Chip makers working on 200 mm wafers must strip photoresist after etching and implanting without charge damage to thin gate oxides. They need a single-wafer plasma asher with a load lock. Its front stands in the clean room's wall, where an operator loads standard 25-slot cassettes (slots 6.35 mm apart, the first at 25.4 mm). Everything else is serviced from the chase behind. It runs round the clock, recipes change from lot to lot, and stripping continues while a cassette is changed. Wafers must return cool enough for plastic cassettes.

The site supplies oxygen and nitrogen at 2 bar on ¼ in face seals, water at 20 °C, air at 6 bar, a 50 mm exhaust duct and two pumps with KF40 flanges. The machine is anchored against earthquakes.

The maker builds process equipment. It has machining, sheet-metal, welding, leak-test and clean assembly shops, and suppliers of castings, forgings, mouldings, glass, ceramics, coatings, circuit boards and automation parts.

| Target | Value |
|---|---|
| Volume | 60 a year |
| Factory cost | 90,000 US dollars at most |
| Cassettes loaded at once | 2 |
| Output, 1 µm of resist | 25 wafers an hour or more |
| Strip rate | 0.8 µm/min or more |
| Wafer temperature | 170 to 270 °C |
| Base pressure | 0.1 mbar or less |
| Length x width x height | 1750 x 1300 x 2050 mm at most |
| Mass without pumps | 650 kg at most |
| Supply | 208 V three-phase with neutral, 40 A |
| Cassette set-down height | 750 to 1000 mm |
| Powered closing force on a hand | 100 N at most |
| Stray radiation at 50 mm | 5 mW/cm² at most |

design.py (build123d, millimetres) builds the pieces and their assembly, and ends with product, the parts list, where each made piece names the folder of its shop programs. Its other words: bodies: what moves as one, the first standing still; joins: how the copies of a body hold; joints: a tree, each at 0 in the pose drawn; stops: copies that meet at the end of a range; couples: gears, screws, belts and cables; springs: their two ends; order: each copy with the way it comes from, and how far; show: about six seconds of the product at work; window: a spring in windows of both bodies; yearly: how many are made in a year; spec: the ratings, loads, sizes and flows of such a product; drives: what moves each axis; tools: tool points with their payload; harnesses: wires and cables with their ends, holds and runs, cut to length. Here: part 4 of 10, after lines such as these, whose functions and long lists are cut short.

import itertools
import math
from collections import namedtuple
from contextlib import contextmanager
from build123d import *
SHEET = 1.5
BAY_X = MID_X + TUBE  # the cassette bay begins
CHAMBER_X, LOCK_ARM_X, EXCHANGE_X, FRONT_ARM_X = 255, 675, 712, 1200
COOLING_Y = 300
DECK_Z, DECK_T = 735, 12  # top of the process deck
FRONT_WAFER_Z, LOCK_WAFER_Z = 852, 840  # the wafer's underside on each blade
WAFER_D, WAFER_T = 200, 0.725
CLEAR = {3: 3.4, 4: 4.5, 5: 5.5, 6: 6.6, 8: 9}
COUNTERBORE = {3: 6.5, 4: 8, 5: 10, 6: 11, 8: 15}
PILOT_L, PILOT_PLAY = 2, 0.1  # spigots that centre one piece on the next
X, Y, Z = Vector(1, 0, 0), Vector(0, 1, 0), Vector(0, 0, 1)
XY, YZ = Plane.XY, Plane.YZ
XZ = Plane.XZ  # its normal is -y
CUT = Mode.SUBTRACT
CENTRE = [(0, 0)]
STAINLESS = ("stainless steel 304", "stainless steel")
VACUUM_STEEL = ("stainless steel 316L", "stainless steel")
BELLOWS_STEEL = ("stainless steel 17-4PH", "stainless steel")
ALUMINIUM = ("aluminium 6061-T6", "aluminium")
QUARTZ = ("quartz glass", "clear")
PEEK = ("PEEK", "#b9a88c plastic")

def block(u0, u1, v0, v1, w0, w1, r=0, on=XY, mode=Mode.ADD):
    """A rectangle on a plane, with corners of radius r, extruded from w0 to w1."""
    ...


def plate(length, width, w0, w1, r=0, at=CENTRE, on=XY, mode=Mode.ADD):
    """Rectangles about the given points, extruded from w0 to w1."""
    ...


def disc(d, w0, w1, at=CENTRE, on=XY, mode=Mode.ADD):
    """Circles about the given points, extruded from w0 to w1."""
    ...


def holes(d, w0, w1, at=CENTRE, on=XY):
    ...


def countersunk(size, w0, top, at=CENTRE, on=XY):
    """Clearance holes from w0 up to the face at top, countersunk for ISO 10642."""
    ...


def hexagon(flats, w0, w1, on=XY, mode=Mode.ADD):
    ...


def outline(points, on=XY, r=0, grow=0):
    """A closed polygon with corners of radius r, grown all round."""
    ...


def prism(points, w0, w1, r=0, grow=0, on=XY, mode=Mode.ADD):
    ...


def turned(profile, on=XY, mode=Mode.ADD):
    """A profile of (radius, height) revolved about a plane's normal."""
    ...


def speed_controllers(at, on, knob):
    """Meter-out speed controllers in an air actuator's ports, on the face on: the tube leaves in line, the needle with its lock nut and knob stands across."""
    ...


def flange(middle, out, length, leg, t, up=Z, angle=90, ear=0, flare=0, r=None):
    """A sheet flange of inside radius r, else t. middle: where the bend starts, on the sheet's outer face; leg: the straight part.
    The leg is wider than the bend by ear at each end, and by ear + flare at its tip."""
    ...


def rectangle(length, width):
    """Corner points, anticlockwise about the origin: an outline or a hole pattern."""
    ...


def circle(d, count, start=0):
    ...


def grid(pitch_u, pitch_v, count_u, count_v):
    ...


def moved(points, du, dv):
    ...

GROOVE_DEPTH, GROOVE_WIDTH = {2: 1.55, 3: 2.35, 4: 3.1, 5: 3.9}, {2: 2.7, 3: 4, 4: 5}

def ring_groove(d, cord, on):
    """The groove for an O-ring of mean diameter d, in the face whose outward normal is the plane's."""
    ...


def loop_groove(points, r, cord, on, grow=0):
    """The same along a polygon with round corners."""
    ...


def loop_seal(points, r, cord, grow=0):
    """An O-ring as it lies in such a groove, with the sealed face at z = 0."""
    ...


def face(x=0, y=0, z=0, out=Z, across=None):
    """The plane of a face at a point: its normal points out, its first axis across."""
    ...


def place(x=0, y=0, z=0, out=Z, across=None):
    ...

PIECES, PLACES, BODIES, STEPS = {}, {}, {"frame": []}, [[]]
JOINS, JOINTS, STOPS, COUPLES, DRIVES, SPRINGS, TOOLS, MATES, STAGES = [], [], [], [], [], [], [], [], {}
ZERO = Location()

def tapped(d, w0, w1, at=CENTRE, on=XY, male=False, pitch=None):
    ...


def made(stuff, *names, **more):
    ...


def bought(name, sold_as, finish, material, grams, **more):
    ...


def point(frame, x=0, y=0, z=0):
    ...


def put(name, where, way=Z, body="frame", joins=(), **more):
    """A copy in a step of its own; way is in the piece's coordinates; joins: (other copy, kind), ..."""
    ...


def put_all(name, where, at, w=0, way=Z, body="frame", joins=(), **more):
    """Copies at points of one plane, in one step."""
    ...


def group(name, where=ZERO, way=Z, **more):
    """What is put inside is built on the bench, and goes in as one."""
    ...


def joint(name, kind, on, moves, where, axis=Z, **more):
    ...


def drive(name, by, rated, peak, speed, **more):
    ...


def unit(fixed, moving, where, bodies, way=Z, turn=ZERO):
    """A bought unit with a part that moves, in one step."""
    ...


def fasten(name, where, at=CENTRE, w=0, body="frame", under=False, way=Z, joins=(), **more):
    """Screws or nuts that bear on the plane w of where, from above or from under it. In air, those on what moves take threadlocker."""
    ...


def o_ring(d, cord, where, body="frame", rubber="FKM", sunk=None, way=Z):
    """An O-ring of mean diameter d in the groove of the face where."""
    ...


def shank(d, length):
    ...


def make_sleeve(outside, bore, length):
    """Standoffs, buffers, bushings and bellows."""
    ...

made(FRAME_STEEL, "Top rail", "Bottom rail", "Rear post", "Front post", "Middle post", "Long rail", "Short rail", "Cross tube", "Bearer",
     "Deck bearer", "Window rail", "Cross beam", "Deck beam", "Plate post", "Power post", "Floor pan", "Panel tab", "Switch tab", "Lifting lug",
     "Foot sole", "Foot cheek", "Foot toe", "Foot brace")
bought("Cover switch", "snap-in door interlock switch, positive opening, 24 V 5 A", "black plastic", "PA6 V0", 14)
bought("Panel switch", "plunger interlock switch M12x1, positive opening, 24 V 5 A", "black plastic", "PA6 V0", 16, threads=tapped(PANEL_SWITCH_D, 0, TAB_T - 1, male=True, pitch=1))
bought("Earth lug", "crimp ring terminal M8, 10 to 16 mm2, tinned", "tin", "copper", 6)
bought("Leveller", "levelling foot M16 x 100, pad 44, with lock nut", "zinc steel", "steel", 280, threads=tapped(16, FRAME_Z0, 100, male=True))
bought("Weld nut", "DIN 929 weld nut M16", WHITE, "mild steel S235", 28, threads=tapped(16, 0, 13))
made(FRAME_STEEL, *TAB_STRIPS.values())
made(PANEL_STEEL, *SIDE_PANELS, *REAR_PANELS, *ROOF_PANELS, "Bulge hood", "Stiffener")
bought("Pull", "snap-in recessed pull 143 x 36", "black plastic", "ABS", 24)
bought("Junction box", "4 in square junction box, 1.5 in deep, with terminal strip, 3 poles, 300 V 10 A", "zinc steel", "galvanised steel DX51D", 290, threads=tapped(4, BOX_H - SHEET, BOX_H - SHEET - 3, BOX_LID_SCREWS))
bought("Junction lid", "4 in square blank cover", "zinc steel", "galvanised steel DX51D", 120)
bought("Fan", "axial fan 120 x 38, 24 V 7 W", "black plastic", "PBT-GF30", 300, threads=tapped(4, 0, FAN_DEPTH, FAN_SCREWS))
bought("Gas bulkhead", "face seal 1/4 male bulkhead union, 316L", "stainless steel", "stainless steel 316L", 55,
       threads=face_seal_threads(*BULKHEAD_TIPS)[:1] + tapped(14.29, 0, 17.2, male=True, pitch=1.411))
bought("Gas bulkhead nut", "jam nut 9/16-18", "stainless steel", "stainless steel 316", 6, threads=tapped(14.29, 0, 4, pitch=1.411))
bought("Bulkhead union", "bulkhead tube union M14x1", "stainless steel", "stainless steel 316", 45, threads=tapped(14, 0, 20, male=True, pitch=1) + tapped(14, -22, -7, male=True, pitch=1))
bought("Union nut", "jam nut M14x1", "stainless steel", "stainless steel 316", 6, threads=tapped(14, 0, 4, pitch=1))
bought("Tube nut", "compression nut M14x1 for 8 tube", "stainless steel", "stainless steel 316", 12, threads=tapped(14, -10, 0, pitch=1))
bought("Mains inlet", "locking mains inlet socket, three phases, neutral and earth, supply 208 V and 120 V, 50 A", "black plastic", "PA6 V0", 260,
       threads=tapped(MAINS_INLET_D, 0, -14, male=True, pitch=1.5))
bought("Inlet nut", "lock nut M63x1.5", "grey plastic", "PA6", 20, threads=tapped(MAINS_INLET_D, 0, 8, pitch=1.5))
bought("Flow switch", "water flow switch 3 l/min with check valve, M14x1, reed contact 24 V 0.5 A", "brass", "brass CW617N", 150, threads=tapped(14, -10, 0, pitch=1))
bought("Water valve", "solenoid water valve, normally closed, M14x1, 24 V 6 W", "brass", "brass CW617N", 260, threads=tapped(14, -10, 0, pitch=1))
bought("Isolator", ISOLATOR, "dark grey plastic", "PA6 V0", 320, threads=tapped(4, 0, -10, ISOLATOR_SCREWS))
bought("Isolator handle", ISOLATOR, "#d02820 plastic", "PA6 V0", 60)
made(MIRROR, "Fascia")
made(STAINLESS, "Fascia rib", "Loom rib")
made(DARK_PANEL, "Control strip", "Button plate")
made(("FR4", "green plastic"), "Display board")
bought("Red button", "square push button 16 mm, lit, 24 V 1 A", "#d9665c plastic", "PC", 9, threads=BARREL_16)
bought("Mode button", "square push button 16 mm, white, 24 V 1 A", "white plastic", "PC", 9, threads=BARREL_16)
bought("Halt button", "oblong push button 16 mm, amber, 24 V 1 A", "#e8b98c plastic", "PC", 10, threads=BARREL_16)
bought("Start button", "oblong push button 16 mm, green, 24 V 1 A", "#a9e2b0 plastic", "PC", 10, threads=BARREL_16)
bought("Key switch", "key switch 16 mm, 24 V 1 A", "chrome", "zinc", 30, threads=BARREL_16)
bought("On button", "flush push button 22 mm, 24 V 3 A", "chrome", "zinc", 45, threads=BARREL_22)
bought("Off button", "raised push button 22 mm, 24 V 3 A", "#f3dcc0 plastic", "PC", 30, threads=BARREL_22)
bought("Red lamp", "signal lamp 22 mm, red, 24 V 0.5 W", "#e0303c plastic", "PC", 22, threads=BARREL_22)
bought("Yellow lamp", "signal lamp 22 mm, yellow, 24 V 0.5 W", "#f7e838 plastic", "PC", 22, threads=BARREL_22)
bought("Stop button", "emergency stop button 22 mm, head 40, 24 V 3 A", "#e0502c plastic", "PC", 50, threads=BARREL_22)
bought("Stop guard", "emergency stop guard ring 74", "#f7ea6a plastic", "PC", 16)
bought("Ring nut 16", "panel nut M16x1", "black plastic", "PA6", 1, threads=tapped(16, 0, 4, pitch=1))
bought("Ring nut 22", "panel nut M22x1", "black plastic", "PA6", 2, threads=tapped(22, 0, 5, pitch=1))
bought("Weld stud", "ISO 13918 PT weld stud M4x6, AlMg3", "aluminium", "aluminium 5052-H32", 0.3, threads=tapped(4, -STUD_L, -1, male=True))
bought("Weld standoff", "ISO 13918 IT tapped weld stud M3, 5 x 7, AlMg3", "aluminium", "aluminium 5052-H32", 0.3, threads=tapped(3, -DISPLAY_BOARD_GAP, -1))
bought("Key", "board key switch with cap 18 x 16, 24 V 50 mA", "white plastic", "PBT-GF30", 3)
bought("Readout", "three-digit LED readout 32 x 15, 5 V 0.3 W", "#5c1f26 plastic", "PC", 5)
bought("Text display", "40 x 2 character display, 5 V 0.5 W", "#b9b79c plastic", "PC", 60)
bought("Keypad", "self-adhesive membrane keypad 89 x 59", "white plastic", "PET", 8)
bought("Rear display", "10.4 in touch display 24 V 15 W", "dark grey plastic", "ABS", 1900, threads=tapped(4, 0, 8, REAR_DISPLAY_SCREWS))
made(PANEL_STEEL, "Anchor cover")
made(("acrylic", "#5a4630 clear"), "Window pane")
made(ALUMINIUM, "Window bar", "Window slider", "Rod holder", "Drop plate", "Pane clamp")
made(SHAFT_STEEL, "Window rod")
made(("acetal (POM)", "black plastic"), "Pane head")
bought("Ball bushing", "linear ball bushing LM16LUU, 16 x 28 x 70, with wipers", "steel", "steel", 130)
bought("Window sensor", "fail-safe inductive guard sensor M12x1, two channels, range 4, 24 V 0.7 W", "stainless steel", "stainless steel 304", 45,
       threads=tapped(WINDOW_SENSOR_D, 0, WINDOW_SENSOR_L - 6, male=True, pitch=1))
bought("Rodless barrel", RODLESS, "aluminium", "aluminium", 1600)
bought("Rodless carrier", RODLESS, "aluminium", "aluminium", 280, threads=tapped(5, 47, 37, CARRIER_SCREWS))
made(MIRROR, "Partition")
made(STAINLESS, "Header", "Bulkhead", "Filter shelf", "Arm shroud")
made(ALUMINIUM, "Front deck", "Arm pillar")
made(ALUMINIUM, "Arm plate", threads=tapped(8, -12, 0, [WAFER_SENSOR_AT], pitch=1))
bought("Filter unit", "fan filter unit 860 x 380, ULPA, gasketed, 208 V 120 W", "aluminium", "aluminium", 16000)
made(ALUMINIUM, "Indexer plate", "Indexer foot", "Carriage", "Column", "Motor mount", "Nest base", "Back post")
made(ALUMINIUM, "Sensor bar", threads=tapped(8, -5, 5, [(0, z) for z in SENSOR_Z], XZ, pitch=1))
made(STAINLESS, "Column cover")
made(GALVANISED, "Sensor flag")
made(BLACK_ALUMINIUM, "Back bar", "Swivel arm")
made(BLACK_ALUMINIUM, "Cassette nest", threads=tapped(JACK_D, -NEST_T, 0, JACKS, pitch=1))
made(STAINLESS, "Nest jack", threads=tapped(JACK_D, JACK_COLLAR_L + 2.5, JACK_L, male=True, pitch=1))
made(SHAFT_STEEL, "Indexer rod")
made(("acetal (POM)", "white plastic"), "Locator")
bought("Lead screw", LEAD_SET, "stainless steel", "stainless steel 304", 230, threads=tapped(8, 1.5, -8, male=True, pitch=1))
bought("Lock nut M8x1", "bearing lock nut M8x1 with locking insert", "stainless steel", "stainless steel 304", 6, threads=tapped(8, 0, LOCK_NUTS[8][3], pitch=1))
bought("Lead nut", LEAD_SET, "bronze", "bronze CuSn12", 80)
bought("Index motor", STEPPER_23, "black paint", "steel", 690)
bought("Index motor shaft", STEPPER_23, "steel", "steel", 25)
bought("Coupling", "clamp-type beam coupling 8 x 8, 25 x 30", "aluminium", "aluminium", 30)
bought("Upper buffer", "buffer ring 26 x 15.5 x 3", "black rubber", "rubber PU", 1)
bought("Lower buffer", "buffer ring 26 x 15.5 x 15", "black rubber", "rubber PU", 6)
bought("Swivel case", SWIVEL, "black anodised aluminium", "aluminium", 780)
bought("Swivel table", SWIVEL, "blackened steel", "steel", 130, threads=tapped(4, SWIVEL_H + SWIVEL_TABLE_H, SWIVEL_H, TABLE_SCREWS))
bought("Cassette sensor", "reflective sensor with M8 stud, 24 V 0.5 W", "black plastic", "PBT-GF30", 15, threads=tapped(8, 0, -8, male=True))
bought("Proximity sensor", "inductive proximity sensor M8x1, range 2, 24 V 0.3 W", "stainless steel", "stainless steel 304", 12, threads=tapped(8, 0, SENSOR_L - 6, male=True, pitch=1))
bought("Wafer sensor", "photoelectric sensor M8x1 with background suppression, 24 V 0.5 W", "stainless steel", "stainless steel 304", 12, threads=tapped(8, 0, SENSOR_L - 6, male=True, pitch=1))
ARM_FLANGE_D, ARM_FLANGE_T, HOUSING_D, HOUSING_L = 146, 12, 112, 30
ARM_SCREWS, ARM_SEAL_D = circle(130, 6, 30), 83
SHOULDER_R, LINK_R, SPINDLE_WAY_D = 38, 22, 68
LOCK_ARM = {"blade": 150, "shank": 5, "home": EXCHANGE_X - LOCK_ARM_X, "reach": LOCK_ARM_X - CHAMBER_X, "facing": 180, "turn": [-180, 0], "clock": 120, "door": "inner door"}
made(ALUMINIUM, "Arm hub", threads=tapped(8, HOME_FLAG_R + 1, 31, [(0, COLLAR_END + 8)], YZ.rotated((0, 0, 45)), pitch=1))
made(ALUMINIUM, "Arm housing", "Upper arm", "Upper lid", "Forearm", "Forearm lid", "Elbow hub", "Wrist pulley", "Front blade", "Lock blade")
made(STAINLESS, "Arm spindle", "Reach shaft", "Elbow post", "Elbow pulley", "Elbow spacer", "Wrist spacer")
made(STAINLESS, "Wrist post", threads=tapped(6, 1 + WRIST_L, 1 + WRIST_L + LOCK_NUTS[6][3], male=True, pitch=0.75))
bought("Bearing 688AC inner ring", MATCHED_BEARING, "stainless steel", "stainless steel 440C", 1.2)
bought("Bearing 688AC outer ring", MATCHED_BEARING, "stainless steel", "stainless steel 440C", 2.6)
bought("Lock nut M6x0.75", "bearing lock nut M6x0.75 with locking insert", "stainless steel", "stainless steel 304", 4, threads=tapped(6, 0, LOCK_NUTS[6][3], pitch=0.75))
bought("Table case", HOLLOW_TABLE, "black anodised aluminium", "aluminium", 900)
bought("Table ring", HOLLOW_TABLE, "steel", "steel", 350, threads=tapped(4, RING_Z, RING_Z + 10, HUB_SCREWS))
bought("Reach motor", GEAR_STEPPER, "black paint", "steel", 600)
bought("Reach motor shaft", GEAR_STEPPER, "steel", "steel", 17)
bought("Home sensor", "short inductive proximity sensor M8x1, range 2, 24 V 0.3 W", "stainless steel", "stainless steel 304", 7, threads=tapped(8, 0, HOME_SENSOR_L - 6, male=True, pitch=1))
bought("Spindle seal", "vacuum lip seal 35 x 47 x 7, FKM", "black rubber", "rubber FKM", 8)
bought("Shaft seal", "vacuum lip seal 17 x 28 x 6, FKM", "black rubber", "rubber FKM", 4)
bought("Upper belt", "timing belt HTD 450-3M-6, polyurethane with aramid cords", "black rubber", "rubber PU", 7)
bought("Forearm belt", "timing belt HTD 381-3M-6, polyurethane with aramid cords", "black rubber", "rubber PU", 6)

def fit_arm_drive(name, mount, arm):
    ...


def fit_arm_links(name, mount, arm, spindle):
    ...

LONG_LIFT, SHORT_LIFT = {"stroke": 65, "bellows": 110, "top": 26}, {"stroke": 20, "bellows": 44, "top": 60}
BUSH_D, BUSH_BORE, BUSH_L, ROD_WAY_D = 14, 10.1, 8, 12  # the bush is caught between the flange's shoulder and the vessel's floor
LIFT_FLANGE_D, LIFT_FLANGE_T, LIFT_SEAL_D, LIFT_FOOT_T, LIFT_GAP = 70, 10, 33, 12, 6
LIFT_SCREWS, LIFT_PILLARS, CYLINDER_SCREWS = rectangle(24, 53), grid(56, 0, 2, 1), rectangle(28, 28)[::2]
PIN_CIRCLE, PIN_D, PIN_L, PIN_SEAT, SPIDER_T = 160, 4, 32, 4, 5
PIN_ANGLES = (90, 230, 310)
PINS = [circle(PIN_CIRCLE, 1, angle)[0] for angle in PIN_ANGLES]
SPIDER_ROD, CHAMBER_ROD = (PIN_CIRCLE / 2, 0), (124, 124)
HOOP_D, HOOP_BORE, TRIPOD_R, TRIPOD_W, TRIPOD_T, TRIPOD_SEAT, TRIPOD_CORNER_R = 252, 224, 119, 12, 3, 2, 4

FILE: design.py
made(VACUUM_STEEL, "Lift flange", "Long lift rod", "Short lift rod")
made(BELLOWS_STEEL, "Long bellows", "Short bellows")
made(ALUMINIUM, "Long lift pillar", "Short lift pillar", "Cylinder plate", "Lock spider", "Chamber spider")
made(PEEK, "Lift bush")
made(QUARTZ, "Lift pin", "Tripod")
for size, lift_sizes in (("Long", LONG_LIFT), ("Short", SHORT_LIFT)):
    cylinder_name = f"compact air cylinder, bore 25, stroke {lift_sizes['stroke']}, non-rotating rod, spring-applied rod lock, a meter-out speed controller in each port, reed switches"
    bought(f"{size} cylinder", cylinder_name, "aluminium", "aluminium", 190 + 2 * lift_sizes["stroke"], threads=tapped(4, 0, -10, CYLINDER_SCREWS))
    bought(f"{size} cylinder rod", cylinder_name, "steel", "steel", 35 + lift_sizes["stroke"], threads=tapped(6, 8 + LIFT_GAP, 15 + LIFT_GAP, male=True))


def fit_lift(name, size, station, spider_name, rod_at, ports=0, **more):
    """station: the wafer's centre, on the chamber's underside; ports: how far the cylinder is turned; gives the three pins."""
    lift = LONG_LIFT if size == "Long" else SHORT_LIFT
    where = station * Pos(*rod_at)
    low = -LIFT_FLANGE_T - lift["bellows"]
    seat = low - LIFT_FOOT_T - LIFT_GAP
    with group(name, way=-Z):
        top = put("Lift flange", where)
        bellows = put(f"{size} bellows", where * Pos(0, 0, low), -Z, joins=[(top, "weld")])
        put(f"{size} lift rod", where, -Z, name)
        put("Lift bush", where * Pos(0, 0, -BUSH_L), joins=[(top, "press")])
        put_all(f"{size} lift pillar", where, LIFT_PILLARS, seat, -Z)
        fasten("Flat screw M5x20", where, LIFT_PILLARS)
        with group(f"{name} cylinder", way=-Z):
            put("Cylinder plate", where * Pos(0, 0, seat))
            cylinder = unit(f"{size} cylinder", f"{size} cylinder rod", where * Pos(0, 0, seat - 8) * Rot(0, 0, ports), ("frame", name), -Z)
            fasten("Flat screw M4x16", where, CYLINDER_SCREWS, seat)
        fasten("Cap screw M5x16", where, LIFT_PILLARS, seat - 8, under=True)
        o_ring(LIFT_SEAL_D, 3, where)
    fasten("Cap screw M5x20", where, LIFT_SCREWS, -LIFT_FLANGE_T, under=True)
    ring = put(spider_name, station * Pos(0, 0, lift["top"]), body=name)
    fasten("Vented flat screw M4x12", where, CENTRE, lift["top"] + SPIDER_T, name)
    held = (ring, "rests")
    if spider_name == "Chamber spider":  # the pins are fused into the tripod
        held = (put("Tripod", station * Pos(0, 0, lift["top"] + SPIDER_T - TRIPOD_SEAT), body=name, joins=[held]), "weld")
    pins = put_all("Lift pin", station, PINS, lift["top"] + SPIDER_T - PIN_SEAT, body=name, joins=[held])
    joint(name, "slide", "frame", name, where, range=[0, lift["stroke"]], **more)
    STOPS.extend({"joint": name, "at": end, "between": cylinder[::-1]} for end in (0, lift["stroke"]))
    # The edge-welded bellows is drawn as a plain tube, and its lower end is laser-welded to the rod's foot as the upper is to the flange
    SPRINGS.append({"copy": bellows, "from": [name, point(where, z=low)], "to": ["frame", point(where, z=-LIFT_FLANGE_T)]})
    drive(name, cylinder, 220, 295, 50)  # bore 25 at 6 bar; at the speed that the controllers are set to, the end stop lifts the wafer 0.13 off its pins
    return pins


# ================================================================ slit doors; the origin is on the shaft, the seat at x = -DOOR_OFFSET
SLIT_W, SLIT_H, SLIT_R = 230, 32, 6  # slit 200 low: 218 clear between the round corners
DOOR_OFFSET, DOOR_RISE, DOOR_W, DOOR_H = 12, 50, 254, 54
# The plate shuts on its seat with the seal squeezed 22 %. The cord is hollow and takes 0.28 N/mm for that: 7.6 of the actuator's 10 N m
SLIT_SEAL, DOVETAIL_PATH, DOOR_SEAL_R = rectangle(SLIT_W + 12, SLIT_H + 12), rectangle(SLIT_W + 10, SLIT_H + 9), 10
DOVETAIL_MOUTH, DOVETAIL_DEPTH = 4.3, GROOVE_DEPTH[5]
DOVETAIL_ROOT = DOVETAIL_MOUTH / 2 + DOVETAIL_DEPTH * math.tan(math.radians(30))
DOOR_SHAFT_D, DOOR_BLOCK_Y, DOOR_BLOCK_W = 14, 138, 20
DOOR_SCREWS, DOOR_BLOCK_SCREWS, PILLOW_SCREWS = grid(70, 0, 4, 1), grid(0, 29, 1, 2), [(13, 0), (28, 0)]
BRACKET_T, BRACKET_SCREWS, ROTARY_SCREWS, ROTARY_L = 10, moved(grid(0, 40, 1, 2), -46, 0), rectangle(50, 44), 56
ROTARY_PORTS, ROTARY_SWITCHES = grid(14, 0, 2, 1), grid(52, 0, 2, 1)


def make_slit_door():
    low, top, front = DOOR_RISE - DOOR_H / 2, DOOR_RISE + DOOR_H / 2, -DOOR_OFFSET
    with BuildPart() as part:
        prism([(front, top), (0, top), (0, 9), (-3, 9), (-3, -6), (-9.5, -6), (-9.5, low), (front, low)], -DOOR_W / 2, DOOR_W / 2, on=XZ)
        seat = face(front, 0, DOOR_RISE, -X)
        path = outline(DOVETAIL_PATH, seat, DOOR_SEAL_R).face().outer_wire()
        section = [(0, -DOVETAIL_MOUTH / 2), (DOVETAIL_DEPTH, -DOVETAIL_ROOT), (DOVETAIL_DEPTH, DOVETAIL_ROOT), (0, DOVETAIL_MOUTH / 2)]
        sweep(outline(section, Plane(path @ 0, X, path % 0)), path, mode=CUT)
        holes(9.5, -DOVETAIL_DEPTH, 0, [(DOVETAIL_PATH[0][0], 0)], seat)  # the dovetail cutter goes in here
        holes(4, -10, 0, DOOR_SCREWS, YZ)
    return part.part


def make_door_seal():
    """The hollow cord is drawn solid"""
    return loop_seal(DOVETAIL_PATH, DOOR_SEAL_R, 5)


def make_slit_seal():
    return loop_seal(SLIT_SEAL, DOOR_SEAL_R, 3)


def make_door_shaft():
    """Along z, the actuator's end uppermost."""
    end = LOCK_HALF + BRACKET_T + 30
    with BuildPart() as part:
        disc(DOOR_SHAFT_D - 0.05, -DOOR_BLOCK_Y - DOOR_BLOCK_W / 2, end)
        chamfer(part.edges().filter_by(GeomType.CIRCLE), 1)
        for x0, x1 in ((-8, -3), (5, 8)):
            block(x0, x1, -8, 8, -DOOR_W / 2 - 0.2, DOOR_W / 2 + 0.2, mode=CUT)
        block(5, 8, -8, 8, end - 31, end, mode=CUT)
        holes(CLEAR[4], -8, 8, [(0, u) for u, _ in DOOR_SCREWS], YZ)
    return part.part


def make_door_block():
    with BuildPart() as part:
        block(-DOOR_OFFSET, DOOR_OFFSET, -20, 20, -DOOR_BLOCK_W / 2, DOOR_BLOCK_W / 2, 2)
        holes(DOOR_SHAFT_D, -DOOR_BLOCK_W, DOOR_BLOCK_W)
        holes(CLEAR[5], -DOOR_OFFSET, DOOR_OFFSET, [(v, u) for u, v in DOOR_BLOCK_SCREWS], YZ)
    return part.part


def make_door_pillow():
    """The inner door's bearing stands on the lock's floor, against its wall."""
    floor = WALL + DOOR_RISE - INNER_SLIT_Z
    with BuildPart() as part:
        block(-DOOR_OFFSET, 35, floor, DOOR_OFFSET, -DOOR_BLOCK_W / 2, DOOR_BLOCK_W / 2, 2)
        holes(DOOR_SHAFT_D, -DOOR_BLOCK_W, DOOR_BLOCK_W)
        holes(CLEAR[5], -DOOR_OFFSET, -floor, PILLOW_SCREWS, XZ)
    return part.part


def make_actuator_bracket():
    with BuildPart() as part:
        block(-56, 34, -31, 31, 0, BRACKET_T, 4)
        holes(16, 0, BRACKET_T)
        holes(CLEAR[6], 0, BRACKET_T, BRACKET_SCREWS)
        holes(5, 0, BRACKET_T, ROTARY_SCREWS)
    return part.part


def make_rotary_case():
    with BuildPart() as part:
        plate(66, 60, 0, ROTARY_L, 6)
        disc(40, ROTARY_L, ROTARY_L + 18)
        speed_controllers(ROTARY_PORTS, XY.offset(ROTARY_L + 18), Y)
        plate(6, 18, ROTARY_L, ROTARY_L + 5, 1, ROTARY_SWITCHES)  # reed switches
        holes(24.1, 0, 44)
        holes(CLEAR[5], 0, ROTARY_L, ROTARY_SCREWS)
    return part.part


def make_rotary_hub():
    with BuildPart() as part:
        disc(24, 0, 44)
        holes(DOOR_SHAFT_D - 0.05, 0, 30)
        block(5, 8, -6, 6, 0, 30)
    return part.part


made(ALUMINIUM, "Slit door", "Actuator bracket")
made(STAINLESS, "Door shaft")
made(PEEK, "Door block", "Door pillow")
ROTARY = "double-vane air rotary actuator, 90 deg, 10 N m, hollow shaft with a flat, a meter-out speed controller in each port, reed switches"
bought("Rotary case", ROTARY, "aluminium", "aluminium", 620)
bought("Rotary hub", ROTARY, "steel", "steel", 130)
bought("Door seal", "hollow O-ring 167 x 5, wall 0.9, FKM 60 Shore A", "black rubber", "rubber FKM", 12)
bought("Slit seal", "O-ring 168 x 3, FKM", "black rubber", "rubber FKM", 7)
bought("Door shaft seal", "vacuum lip seal 14 x 24 x 6, FKM", "black rubber", "rubber FKM", 3)


def fit_door(name, wall_x, slit_z, vessel=None):
    """vessel: the copy through whose wall the shaft runs."""
    where = LOCK * Pos(wall_x + DOOR_OFFSET, 0, slit_z - DOOR_RISE)
    along, back = where * place(out=-Y), where * place(out=X)
    for side in (-1, 1):
        put("Door pillow" if vessel else "Door block", along * Pos(0, 0, side * DOOR_BLOCK_Y), Y)
    if vessel:
        fasten("Vented cap screw M5x45", where, [(u, side * DOOR_BLOCK_Y) for side in (-1, 1) for u, _ in PILLOW_SCREWS], DOOR_OFFSET)
    else:
        fasten("Cap screw M5x35", back, [(side * DOOR_BLOCK_Y, v) for side in (-1, 1) for _, v in DOOR_BLOCK_SCREWS], DOOR_OFFSET)
    put("Door shaft", along, body=name)
    with group(name):
        door = put("Slit door", where, body=name)
        put("Door seal", where * place(-DOOR_OFFSET, 0, DOOR_RISE, -X), Z, name, [(door, "snap")])  # behind the dovetail's lips
    fasten("Button screw M4x14", back, DOOR_SCREWS, 5, name)
    if vessel:
        put("Door shaft seal", along * Pos(0, 0, LOCK_HALF - SHAFT_SEAL_L), joins=[(vessel, "press")])
    bracket = along * Pos(0, 0, LOCK_HALF) * Rot(0, 0, 180 if vessel else 0)
    put("Actuator bracket", bracket)
    fasten("Cap screw M6x22", bracket, BRACKET_SCREWS, BRACKET_T)
    actuator = unit("Rotary case", "Rotary hub", along * Pos(0, 0, LOCK_HALF + BRACKET_T), ("frame", name))
    fasten("Cap screw M5x65", bracket, ROTARY_SCREWS, BRACKET_T + ROTARY_L)
    joint(name, "hinge", "frame", name, where, Y, range=[0, 90])
    STOPS.append({"joint": name, "at": 0, "between": [door, "Lock body-1"]})
    drive(name, actuator, 10, 12, 90)


# ================================================================ load lock; the origin is on the arm's axis, on the deck
LOCK, CHAMBER = Pos(LOCK_ARM_X, 0, DECK_Z), Pos(CHAMBER_X, 0, DECK_Z)
VESSEL_H, WALL, LOCK_LID_T = 150, 25, 20
LOCK_REAR, LOCK_FRONT, LOCK_HALF = -240, 210, 210
COOLING_HALF, COOLING_END, COOLING_FLOOR, PIT_FLOOR = 125, 420, 87, 55
LOCK_ROOM = [(LOCK_REAR + WALL, WALL - LOCK_HALF), (LOCK_FRONT - WALL, WALL - LOCK_HALF), (LOCK_FRONT - WALL, LOCK_HALF - WALL), (COOLING_HALF, LOCK_HALF - WALL),
             (COOLING_HALF, COOLING_END), (-COOLING_HALF, COOLING_END), (-COOLING_HALF, LOCK_HALF - WALL), (LOCK_REAR + WALL, LOCK_HALF - WALL)]
LOCK_R, LOCK_INNER_R, LOCK_LID_R, LOCK_SEAL_GROW = 29, 13, 45, 6
LOCK_LID_SCREWS = [(-170, -202), (140, -202), (202, -140), (202, 140), (142, 380), (-142, 380), (-232, 140), (-232, -140)]
INNER_SLIT_Z, OUTER_SLIT_Z = LOCK_WAFER_Z - 8 - DECK_Z, FRONT_WAFER_Z - 2 - DECK_Z
LOCK_FEET = [(-200, -170), (170, -170), (-200, 170), (170, 170)]
COOLING_SCREWS = circle(202, 4, 45)
PIT_VENT_W = 40  # a channel under the cooling plate joins the lift's pit to the lock, whether or not a wafer covers the pins' holes
EXCHANGE, COOLING = LOCK * Pos(EXCHANGE_X - LOCK_ARM_X, 0), LOCK * Pos(0, COOLING_Y) * Rot(0, 0, -90)
PORT_BORE, WATER_BORE, PIT_D, SHAFT_SEAL_D, SHAFT_SEAL_L, EDGE_R = 5, 8, PIN_CIRCLE + 26, 24, 6, 3
PORT_Z, ROUGHING_X, VENT_AT, SWITCH_AT, LOCK_WATER_AT = 85, 60, (-200, 120), (-30, 120), (270, 30)
STUB_SCREWS, STUB_L, STUB_SEAL_D, PIPE_BORE = circle(66, 4, 45), 40, 48, 37
EAR_SCREWS, EAR_DOWELS = (moved(grid(394, 110, 2, rows), 0, VESSEL_H / 2) for rows in (2, 1))
DOWEL_D, DOWEL_L = 6, 20
HOIST_Z, HOIST_X = 130, {-LOCK_HALF: (-130, 140), COOLING_END + WALL: (-80, 80)}  # M8 for hoist rings, in the walls at these y
VIEWPORT = Pos(0, 0, LOCK_LID_T)  # on the lid, over the arm's axis, which a wafer on the retracted blade or the exchange pins covers
SIGHT_D, SIGHT_GLASS_D, SIGHT_GLASS_T, SIGHT_SEAL_D, SIGHT_RING_D, SIGHT_SEAT, SIGHT_SCREWS = 76, 100, 10, 88, 130, 7, circle(115, 4, 45)
LID_EYES, EYE_THREAD_L = [(-150, 90), (130, 90)], 13  # the 14 kg lid hangs level from a hoist
SIGHT_RING_H, BRIDGE_T, DIFFUSER_D, DIFFUSER_L = SIGHT_GLASS_T + 3, 4, 8, 65
# A tunnel joins the lock's mouth to the partition, so that only the bay's filtered air reaches the wafer
TUNNEL_W, TUNNEL_H, TUNNEL_L, TUNNEL_Z, TUNNEL_SCREWS = 356, 154, BAY_X - LOCK_ARM_X - LOCK_FRONT - 0.5, 86, moved(grid(324, 0, 2, 1), 0, 20)


def slit(x0, x1, z):
    plate(SLIT_W, SLIT_H, x0, x1, SLIT_R, [(0, z)], YZ, CUT)


def lift_seat(station, rod_at, floor):
    on = Plane(station * Pos(*rod_at))
    holes(ROD_WAY_D, 0, floor, on=on)
    holes(5, 0, 13, LIFT_SCREWS, on)


def pump_port(on, wall):
    holes(PIPE_BORE, -wall, 0, on=on)
    holes(5, -13, 0, STUB_SCREWS, on)


def water_way(half, at):
    """A drilled passage along x, tapped M10x1 at both ends."""
    holes(WATER_BORE, -half, half, [at], YZ)
    for side in (-1, 1):
        holes(10, side * half, side * (half - 10), [at], YZ)


def lock_outside(height):
    prism(LOCK_ROOM, 0, height, LOCK_R, WALL)
    for k in (-1, 1):  # the cutter leaves the two inside corners round
        block(k * COOLING_HALF, k * (COOLING_HALF + WALL + LOCK_INNER_R), 0, LOCK_HALF + LOCK_INNER_R, 0, height)
        holes(2 * LOCK_INNER_R, 0, height, [(k * (COOLING_HALF + WALL + LOCK_INNER_R), LOCK_HALF + LOCK_INNER_R)])


def make_lock_body():
    side, local = face(0, -LOCK_HALF, 0, -Y), LOCK.inverse()
    inner = (LOCK_REAR + WALL + DOOR_OFFSET, INNER_SLIT_Z - DOOR_RISE)
    outer = (LOCK_FRONT + DOOR_OFFSET, OUTER_SLIT_Z - DOOR_RISE)
    with BuildPart() as part:
        lock_outside(VESSEL_H)
        block(LOCK_REAR, LOCK_FRONT, -LOCK_HALF, LOCK_HALF, 0, VESSEL_H, EDGE_R)
        prism(LOCK_ROOM, COOLING_FLOOR, VESSEL_H, LOCK_R, mode=CUT)
        block(LOCK_REAR + WALL, LOCK_FRONT - WALL, WALL - LOCK_HALF, LOCK_HALF - WALL, WALL, VESSEL_H, LOCK_R, mode=CUT)
        holes(PIT_D, PIT_FLOOR, COOLING_FLOOR, [(0, COOLING_Y)])
        block(-PIT_VENT_W / 2, PIT_VENT_W / 2, 0, COOLING_Y, PIT_FLOOR, COOLING_FLOOR, mode=CUT)
        loop_groove(LOCK_ROOM, LOCK_R, 4, XY.offset(VESSEL_H), LOCK_SEAL_GROW)
        holes(4, COOLING_FLOOR - 12, COOLING_FLOOR, COOLING_SCREWS, Plane(local * COOLING))
        slit(LOCK_REAR, LOCK_REAR + WALL, INNER_SLIT_Z)
        slit(LOCK_FRONT - WALL, LOCK_FRONT, OUTER_SLIT_Z)
        holes(SPINDLE_WAY_D, 0, WALL)
        holes(6, 0, 14, ARM_SCREWS)
        lift_seat(local * EXCHANGE, SPIDER_ROD, WALL)
        lift_seat(local * COOLING, SPIDER_ROD, PIT_FLOOR)
        holes(8, 0, 18, LOCK_FEET)
        for y, spots in HOIST_X.items():
            holes(8, -18, 0, [(x, 0) for x in spots], face(0, y, HOIST_Z, Y * math.copysign(1, y)))
        holes(DOWEL_D, LOCK_REAR, LOCK_REAR + DOWEL_L / 2 + 2, EAR_DOWELS, YZ)
        holes(6, VESSEL_H - 14, VESSEL_H, LOCK_LID_SCREWS)
        holes(8, LOCK_REAR, LOCK_REAR + 20, EAR_SCREWS, YZ)
        holes(4, LOCK_FRONT - 10, LOCK_FRONT, moved(TUNNEL_SCREWS, 0, TUNNEL_Z), YZ)
        for k in (-1, 1):
            holes(5, WALL - 15, WALL, moved(PILLOW_SCREWS, inner[0], k * DOOR_BLOCK_Y))
            holes(5, LOCK_FRONT - 15, LOCK_FRONT, moved(DOOR_BLOCK_SCREWS, k * DOOR_BLOCK_Y, outer[1]), YZ)
        for (x, z), hand in ((inner, -1), (outer, 1)):
            holes(6, -15, 0, [(x + hand * u, z + v) for u, v in BRACKET_SCREWS], side)
        holes(16, -WALL - LOCK_R, 0, [inner], side)
        holes(SHAFT_SEAL_D, -SHAFT_SEAL_L, 0, [inner], side)
        pump_port(face(ROUGHING_X, -LOCK_HALF, PORT_Z, -Y), WALL)
        for port, bore in ((face(SWITCH_AT[0], -LOCK_HALF, SWITCH_AT[1], -Y), PORT_BORE), (face(VENT_AT[0], LOCK_HALF, VENT_AT[1], Y), DIFFUSER_D + 0.5)):
            holes(10, -10, 0, on=port)
            holes(bore, -WALL - 10, 0, on=port)
        water_way(COOLING_HALF + WALL, LOCK_WATER_AT)
    return part.part


def make_lock_lid():
    with BuildPart() as part:
        lock_outside(LOCK_LID_T)
        block(LOCK_REAR, LOCK_FRONT, -LOCK_HALF, LOCK_HALF, 0, LOCK_LID_T, LOCK_LID_R)
        holes(CLEAR[6], 0, LOCK_LID_T, LOCK_LID_SCREWS)
        holes(6, LOCK_LID_T - EYE_THREAD_L - 3, LOCK_LID_T, LID_EYES)
        holes(SIGHT_D, -LOCK_LID_T, 0, on=Plane(VIEWPORT))
        ring_groove(SIGHT_SEAL_D, 3, Plane(VIEWPORT))
        holes(5, -12, 0, SIGHT_SCREWS, Plane(VIEWPORT))
    return part.part


def make_sight_glass():
    return make_sleeve(SIGHT_GLASS_D, 0, SIGHT_GLASS_T)


def make_sight_ring():
    """It bottoms on the lid; only the O-ring presses the glass."""
    seat, lip, top = SIGHT_GLASS_D / 2 + 0.5, SIGHT_GLASS_T + 0.2, SIGHT_RING_H
    with BuildPart() as part:
        turned([(seat, 0), (SIGHT_RING_D / 2, 0), (SIGHT_RING_D / 2, top), (SIGHT_D / 2 + 2, top), (SIGHT_D / 2, top - 2), (SIGHT_D / 2, lip), (seat, lip)])
        holes(CLEAR[5], 0, top, SIGHT_SCREWS)
        holes(COUNTERBORE[5], SIGHT_SEAT, top, SIGHT_SCREWS[1::2])
    return part.part


def make_sensor_bridge():
    """Holds the wafer sensor over the sight glass, on two of the ring's screws."""
    with BuildPart() as part:
        plate(SIGHT_RING_D, 16, 0, BRIDGE_T, 3, on=XY.rotated((0, 0, 45)))
        holes(CLEAR[5], 0, BRIDGE_T, SIGHT_SCREWS[::2])
        holes(8, 0, BRIDGE_T)
    return part.part


def make_tunnel():
    """Its back lies on the lock's front, z = 0, and is open round the door; the door's shaft leaves by a notch."""
    t, shaft = SHEET, OUTER_SLIT_Z - DOOR_RISE - TUNNEL_Z
    half = DOOR_BLOCK_Y + DOOR_BLOCK_W / 2 + 2
    with BuildPart() as part:
        plate(TUNNEL_W - 4 * t, TUNNEL_H - 4 * t, 0, t)
        for out, size, span in ((X, TUNNEL_W, TUNNEL_H), (-X, TUNNEL_W, TUNNEL_H), (Y, TUNNEL_H, TUNNEL_W), (-Y, TUNNEL_H, TUNNEL_W)):
            flange(out * (size / 2 - 2 * t), out, span - 4 * t, TUNNEL_L - 2 * t, t, ear=t - 0.3)
        block(-half, half, shaft - 23, shaft + DOOR_RISE + DOOR_H / 2 + 3, 0, t, 2, mode=CUT)
        block(-TUNNEL_W / 2, 0, shaft - 9, shaft + 9, 0, DOOR_OFFSET + 9, mode=CUT)
        holes(CLEAR[4], 0, t, TUNNEL_SCREWS)
    return part.part


def make_eye_bolt():
    """DIN 580, M6."""
    with BuildPart() as part:
        turned([*shank(6, EYE_THREAD_L), (3, 0), (10, 0), (10, 4), (8, 6), (0, 6)])
        with Locations(face(0, 0, 18.5, Y)):
            Torus(14, 4)
    return part.part


def make_dowel():
    with BuildPart() as part:
        disc(DOWEL_D, 0, DOWEL_L)
        chamfer(part.edges().filter_by(GeomType.CIRCLE), 0.6)
    return part.part


def make_lock_seal():
    return loop_seal(LOCK_ROOM, LOCK_R, 4, LOCK_SEAL_GROW)


def make_cooling_plate():
    with BuildPart() as part:
        disc(216, 0, 10)
        chamfer(part.edges().filter_by(GeomType.CIRCLE).sort_by(Axis.Z)[-1], 1)
        holes(PIN_D + 8, 0, 10, PINS)  # the pins may stand 3 off their places
        countersunk(4, 0, 10, COOLING_SCREWS)
    return part.part


def make_port_fitting():
    with BuildPart() as part:
        hexagon(14, 0, 7)
        disc(10, -8, 22)
        holes(6, -8, 22)
    return part.part


def make_lock_gauge():
    with BuildPart() as part:
        hexagon(17, 0, 8)
        disc(10, -8, 20)
        disc(36, 20, 75)
    return part.part


made(ALUMINIUM, "Lock body", "Lock lid", "Sight ring", "Cooling plate")
made(ALUMINIUM, "Sensor bridge", threads=tapped(8, 0, BRIDGE_T, pitch=1))
made(STAINLESS, "Tunnel")
made(("borosilicate glass 3.3", "clear"), "Sight glass")
bought("Eye bolt", "lifting eye bolt DIN 580 M6, stainless", "stainless steel", "stainless steel 304", 50, threads=tapped(6, 0, -EYE_THREAD_L, male=True))

PIECES["Dowel"] = {"bought": f"ISO2338 {DOWEL_D}x{DOWEL_L}", "finish": "stainless steel", "material": "stainless steel 304"}
PORT_THREAD = tapped(10, 0, -8, male=True, pitch=1)
bought("Lock seal", "O-ring 617 x 4, FKM", "black rubber", "rubber FKM", 45)
bought("Port fitting", "tube connector M10x1 with O-ring seal, 316", "stainless steel", "stainless steel 316", 20, threads=PORT_THREAD)
bought("Lock gauge", "Pirani gauge with atmosphere switch, M10x1 with O-ring seal, 24 V 2 W", "blue plastic", "stainless steel 304", 140, threads=PORT_THREAD)


def fit_water_ends(where, half, at):
    for side in (-1, 1):
        put("Port fitting", where * place(side * half, *at, X * side))


def fit_lock():
    vessel = put("Lock body", LOCK)
    put_all("Dowel", LOCK * place(out=X), EAR_DOWELS, LOCK_REAR - DOWEL_L / 2, -Z, joins=[(vessel, "press")])
    fit_door("inner door", LOCK_REAR + WALL, INNER_SLIT_Z, vessel)
    fit_door("outer door", LOCK_FRONT, OUTER_SLIT_Z)
    fit_lift("exchange lift", "Long", EXCHANGE, "Lock spider", SPIDER_ROD, after={"lock turn": -180})
    fit_lift("cooling lift", "Short", COOLING, "Lock spider", SPIDER_ROD, 180)
    put("Cooling plate", COOLING * Pos(0, 0, COOLING_FLOOR))
    fasten("Vented flat screw M4x20", COOLING, COOLING_SCREWS, COOLING_FLOOR + 10)
    with group("lock arm drive", way=-Z):
        spindle = fit_arm_drive("lock", LOCK, LOCK_ARM)
        o_ring(ARM_SEAL_D, 3, LOCK)
    fasten("Cap screw M6x22", LOCK, ARM_SCREWS, -ARM_FLANGE_T, under=True)
    fit_arm_links("lock", LOCK, LOCK_ARM, spindle)
    put("Lock seal", LOCK * Pos(0, 0, VESSEL_H))
    with group("lock lid"):
        put("Lock lid", LOCK * Pos(0, 0, VESSEL_H))
        port = LOCK * Pos(0, 0, VESSEL_H) * VIEWPORT
        o_ring(SIGHT_SEAL_D, 3, port)
        put("Sight glass", port)
        put("Sight ring", port)
        fasten("Cap screw M5x16", port, SIGHT_SCREWS[1::2], SIGHT_SEAT)
        put("Sensor bridge", port * Pos(0, 0, SIGHT_RING_H))
        fasten("Cap screw M5x25", port, SIGHT_SCREWS[::2], SIGHT_RING_H + BRIDGE_T)
        put("Wafer sensor", port * Pos(0, 0, SIGHT_GLASS_T + 1))
        fasten("Thin nut M8x1", port, w=SIGHT_RING_H + BRIDGE_T)
        put_all("Eye bolt", LOCK, LID_EYES, VESSEL_H + LOCK_LID_T)
    fasten("Cap screw M6x30", LOCK, LOCK_LID_SCREWS, VESSEL_H + LOCK_LID_T)
    side = LOCK * place(0, -LOCK_HALF, 0, -Y)
    put("Vent diffuser", LOCK * place(VENT_AT[0], LOCK_HALF, VENT_AT[1], Y))
    put("Lock gauge", side * Pos(*SWITCH_AT))
    fit_water_ends(LOCK, COOLING_HALF + WALL, LOCK_WATER_AT)
    MATES.append([vessel, "slit 200 low", point(LOCK, LOCK_FRONT, 0, OUTER_SLIT_Z), [1, 0, 0]])


# ================================================================ process chamber; the origin is under the wafer's centre, on the deck
CHAMBER_SIZE, CHAMBER_CORNER_R, CHAMBER_ROOM, CHAMBER_R, EAR_T, EAR_R = 360, 6, 300, 50, 20, 12.5
CHAMBER_HALF, CHAMBER_WALL = CHAMBER_SIZE / 2, (CHAMBER_SIZE - CHAMBER_ROOM) / 2
CHAMBER_SEAL, CHAMBER_SEAL_R, CHAMBER_SCREWS = rectangle(318, 318), 59, rectangle(326, 326)
LAMP_WINDOW_D, LAMP_WINDOW_T, LAMP_WINDOW_Z, APERTURE, LAMP_SEAL_D = 240, 19, 22, 210, 224  # 1 bar stresses the quartz to under 5 MPa
WINDOW_GASKET_T, WINDOW_GASKET_BORE = 0.5, 231  # the air's 4 kN presses the window on this ring, clear of the metal
RING_D, RING_T, REFLECTOR_T, CUP_R = 272, 10, 50, 32
RING_SCREWS, REFLECTOR_SCREWS = circle(257, 6), circle(257, 4, 45)
# Two zones, each with its thermocouple: the ring of six, on two relays, favours the wafer's edge; the seventh lamp, on the third, fills in the centre
LAMPS, LAMP_CIRCUITS = circle(144, 6, 30) + CENTRE, ((0, 2, 4), (1, 3, 5), (6,))
LAMP_HOLDER_SCREWS, REFLECTOR_FLAT, REFLECTOR_WATER_AT = grid(34, 0, 2, 1), RING_D / 2 - 4, (18, -RING_T - REFLECTOR_T + 10)
# A polished ring carries the aperture up round the wafer, and throws the light that would pass the rim back onto it
EDGE_RING_D, EDGE_RING_PRESS, EDGE_RING_Z, EDGE_RING_TOP = 216, 0.1, PIT_FLOOR - 5, 95
LEG_SLOT_W, LEG_SLOT_Z, PROBE_SLOT_W, PROBE_SLOT_Z = 20, 61, 5, 88
BAFFLE_T, BAFFLE_DROP, BAFFLE_PLATE_T, CHAMBER_LID_T = 20, 13, 6, 25
PLASMA_TUBE_D, PLASMA_TUBE_WALL, TUBE_SEAT, TUBE_SEAL_D = 30, 2, 17, 32.5
ENDPOINT_Z, ENDPOINT_D, ENDPOINT_T, ENDPOINT_SEAT, ENDPOINT_SEAL_D, ENDPOINT_SCREWS = 112, 31.75, 3, 32, 24, grid(46, 0, 2, 1)
# The detector sees only the OH band at 309 nm, which fades when the resist is gone. A filament at 3000 K gives 0.005 % of its light there,
# and the bulbs stop nearly all of that; the controller subtracts what it reads before the strike
LINE_FILTER_D, LINE_FILTER_T = 25, 3.5
WAFER_REST_Z, PROBE_D = SHORT_LIFT["top"] + SPIDER_T - PIN_SEAT + PIN_L, 1.6
PROBE_L, PROBE_TIP_L, PROBE_TIP_D, PROBE_RISE = 155, 30, 0.5, 1.8
GAUGE_AT, CUT_OUT_AT = (-70, 100), (14, -24)
PROBES = [(x, WAFER_REST_Z - PROBE_RISE) for x in (0, 84)]  # their pads lie 25 and 88 from the wafer's centre
GAUGE_CONNECTOR_L = 27
# With those of the lock, these M8 for hoist rings lie round the module's centre of gravity; lid and source hang level from the eyes
CHAMBER_HOIST_X, CHAMBER_EYES = -130, moved(grid(260, 0, 2, 1), 0, -55)
SOURCE_PILOT_D, CAP_PILOT_D = 50, 40
SOURCE = CHAMBER * Pos(0, 0, VESSEL_H + BAFFLE_T + CHAMBER_LID_T)


def make_chamber_body():
    side, rear = face(0, -CHAMBER_HALF, 0, -Y), face(-CHAMBER_HALF, 0, ENDPOINT_Z, -X)
    seat = LAMP_WINDOW_Z + LAMP_WINDOW_T
    with BuildPart() as part:
        plate(CHAMBER_SIZE, CHAMBER_SIZE, 0, VESSEL_H, CHAMBER_CORNER_R)
        block(CHAMBER_HALF - EAR_T, CHAMBER_HALF, -LOCK_HALF, LOCK_HALF, 0, VESSEL_H, EDGE_R)
        fillet([part.edges().filter_by(Axis.Z).sort_by_distance((CHAMBER_HALF - EAR_T, k * CHAMBER_HALF, 0))[0] for k in (-1, 1)], EAR_R)
        plate(CHAMBER_ROOM, CHAMBER_ROOM, PIT_FLOOR, VESSEL_H, CHAMBER_R, mode=CUT)
        holes(APERTURE, 0, PIT_FLOOR)
        holes(EDGE_RING_D, EDGE_RING_Z, PIT_FLOOR)
        holes(LAMP_WINDOW_D + 1, 0, seat + WINDOW_GASKET_T)
        ring_groove(LAMP_SEAL_D, 4, face(0, 0, seat, -Z))
        loop_groove(CHAMBER_SEAL, CHAMBER_SEAL_R, 4, XY.offset(VESSEL_H))
        slit(CHAMBER_ROOM / 2 - CHAMBER_R, CHAMBER_HALF, INNER_SLIT_Z)
        loop_groove(SLIT_SEAL, DOOR_SEAL_R, 3, face(CHAMBER_HALF, 0, INNER_SLIT_Z, X))
        holes(CLEAR[8], CHAMBER_HALF - EAR_T, CHAMBER_HALF, EAR_SCREWS, YZ)
        holes(DOWEL_D + PILOT_PLAY, CHAMBER_HALF - EAR_T, CHAMBER_HALF, EAR_DOWELS, YZ)
        holes(8, 0, 18, CHAMBER_SCREWS)
        holes(8, VESSEL_H - 20, VESSEL_H, CHAMBER_SCREWS)
        for k in (-1, 1):
            holes(8, -18, 0, on=face(CHAMBER_HOIST_X, k * CHAMBER_HALF, HOIST_Z, Y * k))
        holes(5, 0, 14, RING_SCREWS + REFLECTOR_SCREWS)
        lift_seat(ZERO, CHAMBER_ROD, PIT_FLOOR)
        pump_port(face(0, CHAMBER_HALF, PORT_Z, Y), CHAMBER_WALL)
        holes(10, -10, 0, [GAUGE_AT, *PROBES], side)
        holes(PORT_BORE, -CHAMBER_WALL, 0, [GAUGE_AT, *PROBES], side)
        holes(16, -CHAMBER_WALL, 0, on=rear)
        holes(ENDPOINT_SEAT, -ENDPOINT_T, 0, on=rear)
        ring_groove(ENDPOINT_SEAL_D, 2, rear.offset(-ENDPOINT_T))
        holes(4, -12, 0, ENDPOINT_SCREWS, rear)
    return part.part


def make_chamber_seal():
    return loop_seal(CHAMBER_SEAL, CHAMBER_SEAL_R, 4)


def make_lamp_window():
    return make_sleeve(LAMP_WINDOW_D, 0, LAMP_WINDOW_T)


def make_window_cushion():
    return make_sleeve(LAMP_WINDOW_D, APERTURE + 2, 1)


def make_window_gasket():
    return make_sleeve(LAMP_WINDOW_D, WINDOW_GASKET_BORE, WINDOW_GASKET_T)


def make_window_ring():
    bore, top = APERTURE / 2 + 1, LAMP_WINDOW_Z - 1
    with BuildPart() as part:
        turned([(bore, -RING_T), (RING_D / 2, -RING_T), (RING_D / 2, 0), (LAMP_WINDOW_D / 2, 0), (LAMP_WINDOW_D / 2, top), (bore, top)])
        holes(CLEAR[5], -RING_T, 0, RING_SCREWS + REFLECTOR_SCREWS)
        holes(COUNTERBORE[5], -RING_T, -4.5, RING_SCREWS)
    return part.part


def make_reflector():
    low = -RING_T - REFLECTOR_T
    with BuildPart() as part:
        disc(RING_D, low, -RING_T)
        with Locations(*[(x, y, -RING_T) for x, y in LAMPS]):
            Sphere(CUP_R, mode=CUT)
        holes(22, low, -RING_T, LAMPS)
        holes(3, low, low + 9, [spot for at in LAMPS for spot in moved(LAMP_HOLDER_SCREWS, *at)])
        holes(4, low, low + 9, [CUT_OUT_AT])
        holes(CLEAR[5], low, -RING_T, REFLECTOR_SCREWS)
        plate(RING_D - 2 * REFLECTOR_FLAT, 80, low, -RING_T, 0, grid(RING_D, 0, 2, 1), mode=CUT)
        water_way(REFLECTOR_FLAT, REFLECTOR_WATER_AT)
    return part.part


def make_edge_ring():
    """Slotted from above for the tripod's legs and the thermocouples."""
    bore, r = APERTURE / 2, (EDGE_RING_D + EDGE_RING_PRESS) / 2
    with BuildPart() as part:
        turned([(bore, EDGE_RING_Z), (r - 0.3, EDGE_RING_Z), (r, EDGE_RING_Z + 0.8), (r, EDGE_RING_TOP), (bore, EDGE_RING_TOP)])
        for angle in PIN_ANGLES:
            block(0, EDGE_RING_D, -LEG_SLOT_W / 2, LEG_SLOT_W / 2, LEG_SLOT_Z, EDGE_RING_TOP, on=XY.rotated((0, 0, angle)), mode=CUT)
        plate(PROBE_SLOT_W, EDGE_RING_D, PROBE_SLOT_Z, EDGE_RING_TOP, 0, [(x, -EDGE_RING_D / 2) for x, _ in PROBES], mode=CUT)
    return part.part


def make_lamp():
    with BuildPart() as part:
        turned([(0, -12), (9, -12), (9, 14), (6, 18), (9.5, 26), (9.5, 66), (6, 73), (0, 75)])
    return part.part


def make_lamp_holder():
    with BuildPart() as part:
        disc(26, -20, 0)
        plate(44, 14, -5, 0, 6)
        holes(18, -12, 0)
        holes(CLEAR[3], -5, 0, LAMP_HOLDER_SCREWS)
    return part.part


def make_lamp_cut_out():
    with BuildPart() as part:
        hexagon(17, 0, 4)
        turned([*shank(4, 6), (2, 0), (7.5, 0), (7.5, 14), (0, 14)])
        plate(0.8, 6.3, 14, 22, 0, grid(9, 0, 2, 1))  # tabs
    return part.part


def baffle_holes(pitch=18):
    spots = [((i + k / 2) * pitch, k * pitch * math.sin(math.radians(60))) for i in range(-8, 9) for k in range(-8, 9)]
    return [spot for spot in spots if 28 < math.hypot(*spot) < 112]


def make_baffle():
    top = BAFFLE_PLATE_T - BAFFLE_DROP
    with BuildPart() as part:
        plate(CHAMBER_SIZE, CHAMBER_SIZE, 0, BAFFLE_T, CHAMBER_CORNER_R)
        disc(290, -BAFFLE_DROP, 0)
        holes(260, top, BAFFLE_T)
        loop_groove(CHAMBER_SEAL, CHAMBER_SEAL_R, 4, XY.offset(BAFFLE_T))
        holes(CLEAR[8], 0, BAFFLE_T, CHAMBER_SCREWS)
        holes(6, -BAFFLE_DROP, top)
        with Locations(*[(x, y, top) for x, y in baffle_holes()]):
            CounterSinkHole(1.5, 3, BAFFLE_PLATE_T, 90)
    return part.part


def make_deflector():
    with BuildPart() as part:
        turned([*shank(6, BAFFLE_PLATE_T), (3, -2), (2.3, -2), (2.3, 0), (5, 0), (5, 12), (22, 12), (22, 14), (0, 14)])
    return part.part


def tube_socket(recess, on):
    """A pilot's recess in the face on, and under it the plasma tube's O-ring gland and seat."""
    r = PLASMA_TUBE_D / 2
    holes(recess, -PILOT_L, 0, on=on)
    turned([(0, 0), (r + 2.4, 0), (r + 2.4, -3.8), (r + 0.2, -3.8), (r + 0.2, PILOT_L - TUBE_SEAT), (0, PILOT_L - TUBE_SEAT)], on.offset(-PILOT_L), CUT)


def make_chamber_lid():
    with BuildPart() as part:
        plate(CHAMBER_SIZE, CHAMBER_SIZE, -CHAMBER_LID_T, 0, CHAMBER_CORNER_R)
        tube_socket(SOURCE_PILOT_D, XY)
        holes(PLASMA_TUBE_D - 2 * PLASMA_TUBE_WALL, -CHAMBER_LID_T, 0)
        holes(CLEAR[8], -CHAMBER_LID_T, 0, CHAMBER_SCREWS)
        holes(6, -14, 0, TRAP_SCREWS)
        holes(6, -EYE_THREAD_L - 3, 0, CHAMBER_EYES)
    return part.part


def make_endpoint_window():
    return make_sleeve(ENDPOINT_D, 0, ENDPOINT_T)


def make_endpoint_detector():
    with BuildPart() as part:
        plate(58, 38, 0, 6, 4)
        disc(34, 6, 40)
        holes(18, 0, 10)
        holes(LINE_FILTER_D + 0.2, 0, LINE_FILTER_T + 0.1)
        holes(CLEAR[4], 0, 6, ENDPOINT_SCREWS)
    return part.part


def make_gauge_connector():
    """M10x1 to face seal 1/2 male."""
    nose = [(11.115, 4.8), (9.7, 4.8), (9.7, 0.4), (7.95, 0.4), (7.45, 0), (7.05, 0), (6.55, 0.4), (5.1, 0.4), (5.1, 15), (0, 15)]
    with BuildPart() as part:
        hexagon(24, 0, 8)
        disc(10, -8, 0)
        turned([(0, 8), (11.115, 8), *((r, GAUGE_CONNECTOR_L - z) for r, z in nose)])
        holes(6, -8, GAUGE_CONNECTOR_L)
    return part.part


def make_manometer():
    with BuildPart() as part:
        hexagon(27, -14.2, 8.2)
        turned([(0, 8), (6.35, 8), (6.35, 30), (33, 30), (33, 106), (31, 108), (0, 108)])
        holes(22.23, -14.2, 0)
    return part.part


def make_thermocouple():
    """A fine tip, as light for its lit area as the wafer, springs a foil pad against the wafer's back; the fitting is tightened with the pad uppermost."""
    root, r = PROBE_TIP_L - PROBE_L, PROBE_D / 2
    tip = Vector(0, PROBE_RISE - PROBE_TIP_D / 2 - 0.05, -PROBE_TIP_L)
    with BuildPart() as part:
        hexagon(14, 0, 14)
        turned([(0, root - 1), (r, root - 1), (r, -8), (5, -8), (5, 14), (3, 14), (3, 40), (0, 40)])
        disc(PROBE_TIP_D, 0, tip.length, on=face(0, 0, root, tip.normalized()))
        disc(3, -0.15, 0, on=face(0, PROBE_RISE, -PROBE_L, Y))
    return part.part


def make_wafer():
    with BuildPart() as part:
        disc(WAFER_D, 0, WAFER_T)
        prism([(1 - WAFER_D / 2, 0), (-1 - WAFER_D / 2, 2), (-1 - WAFER_D / 2, -2)], 0, WAFER_T, mode=CUT)
    return part.part


made(ALUMINIUM, "Chamber body", "Chamber lid", "Window ring", "Reflector", "Edge ring")
made(ALUMINIUM, "Baffle", threads=tapped(6, BAFFLE_PLATE_T - BAFFLE_DROP, -BAFFLE_DROP))
made(ALUMINIUM, "Deflector", threads=tapped(6, -2, -BAFFLE_PLATE_T, male=True))
made(QUARTZ, "Lamp window", "Endpoint window")
made(("silicone", "white rubber"), "Window cushion")
made(("PTFE", "white plastic"), "Window gasket")
bought("Chamber seal", "O-ring 369 x 4, FFKM", "black rubber", "rubber FFKM", 29)
bought("Lamp", "tungsten halogen lamp 120 V 1000 W, UV-blocking bulb, two-pin base", "clear", "quartz glass", 25)
bought("Lamp holder", "ceramic two-pin lamp holder 250 V 10 A", "white ceramic", "ceramic steatite", 35)
bought("Lamp cut-out", "bimetal thermal cut-out 90 C, reset by hand, stud M4, 24 V 2 A", "white ceramic", "ceramic steatite", 8, threads=tapped(4, 0, -6, male=True))
bought("Endpoint detector", "silicon carbide photodiode endpoint detector with amplifier, blind above 380 nm, 15 V 1 W", "black plastic", "PEEK", 90)
bought("Line filter", "optical interference filter 25 x 3.5, 309 nm, 10 nm wide, blocked to OD 5", "#4a3a6a clear", "quartz glass", 4)
bought("Gauge connector", "connector M10x1 with O-ring seal to face seal 1/2 male, 316L", "stainless steel", "stainless steel 316L", 80, threads=PORT_THREAD + tapped(22.23, 8, GAUGE_CONNECTOR_L - 4.8, male=True, pitch=1.814))
bought("Gauge gasket", "face seal 1/2 gasket 19.8 x 11.2 x 0.7", "stainless steel", "stainless steel 316L", 1.2)
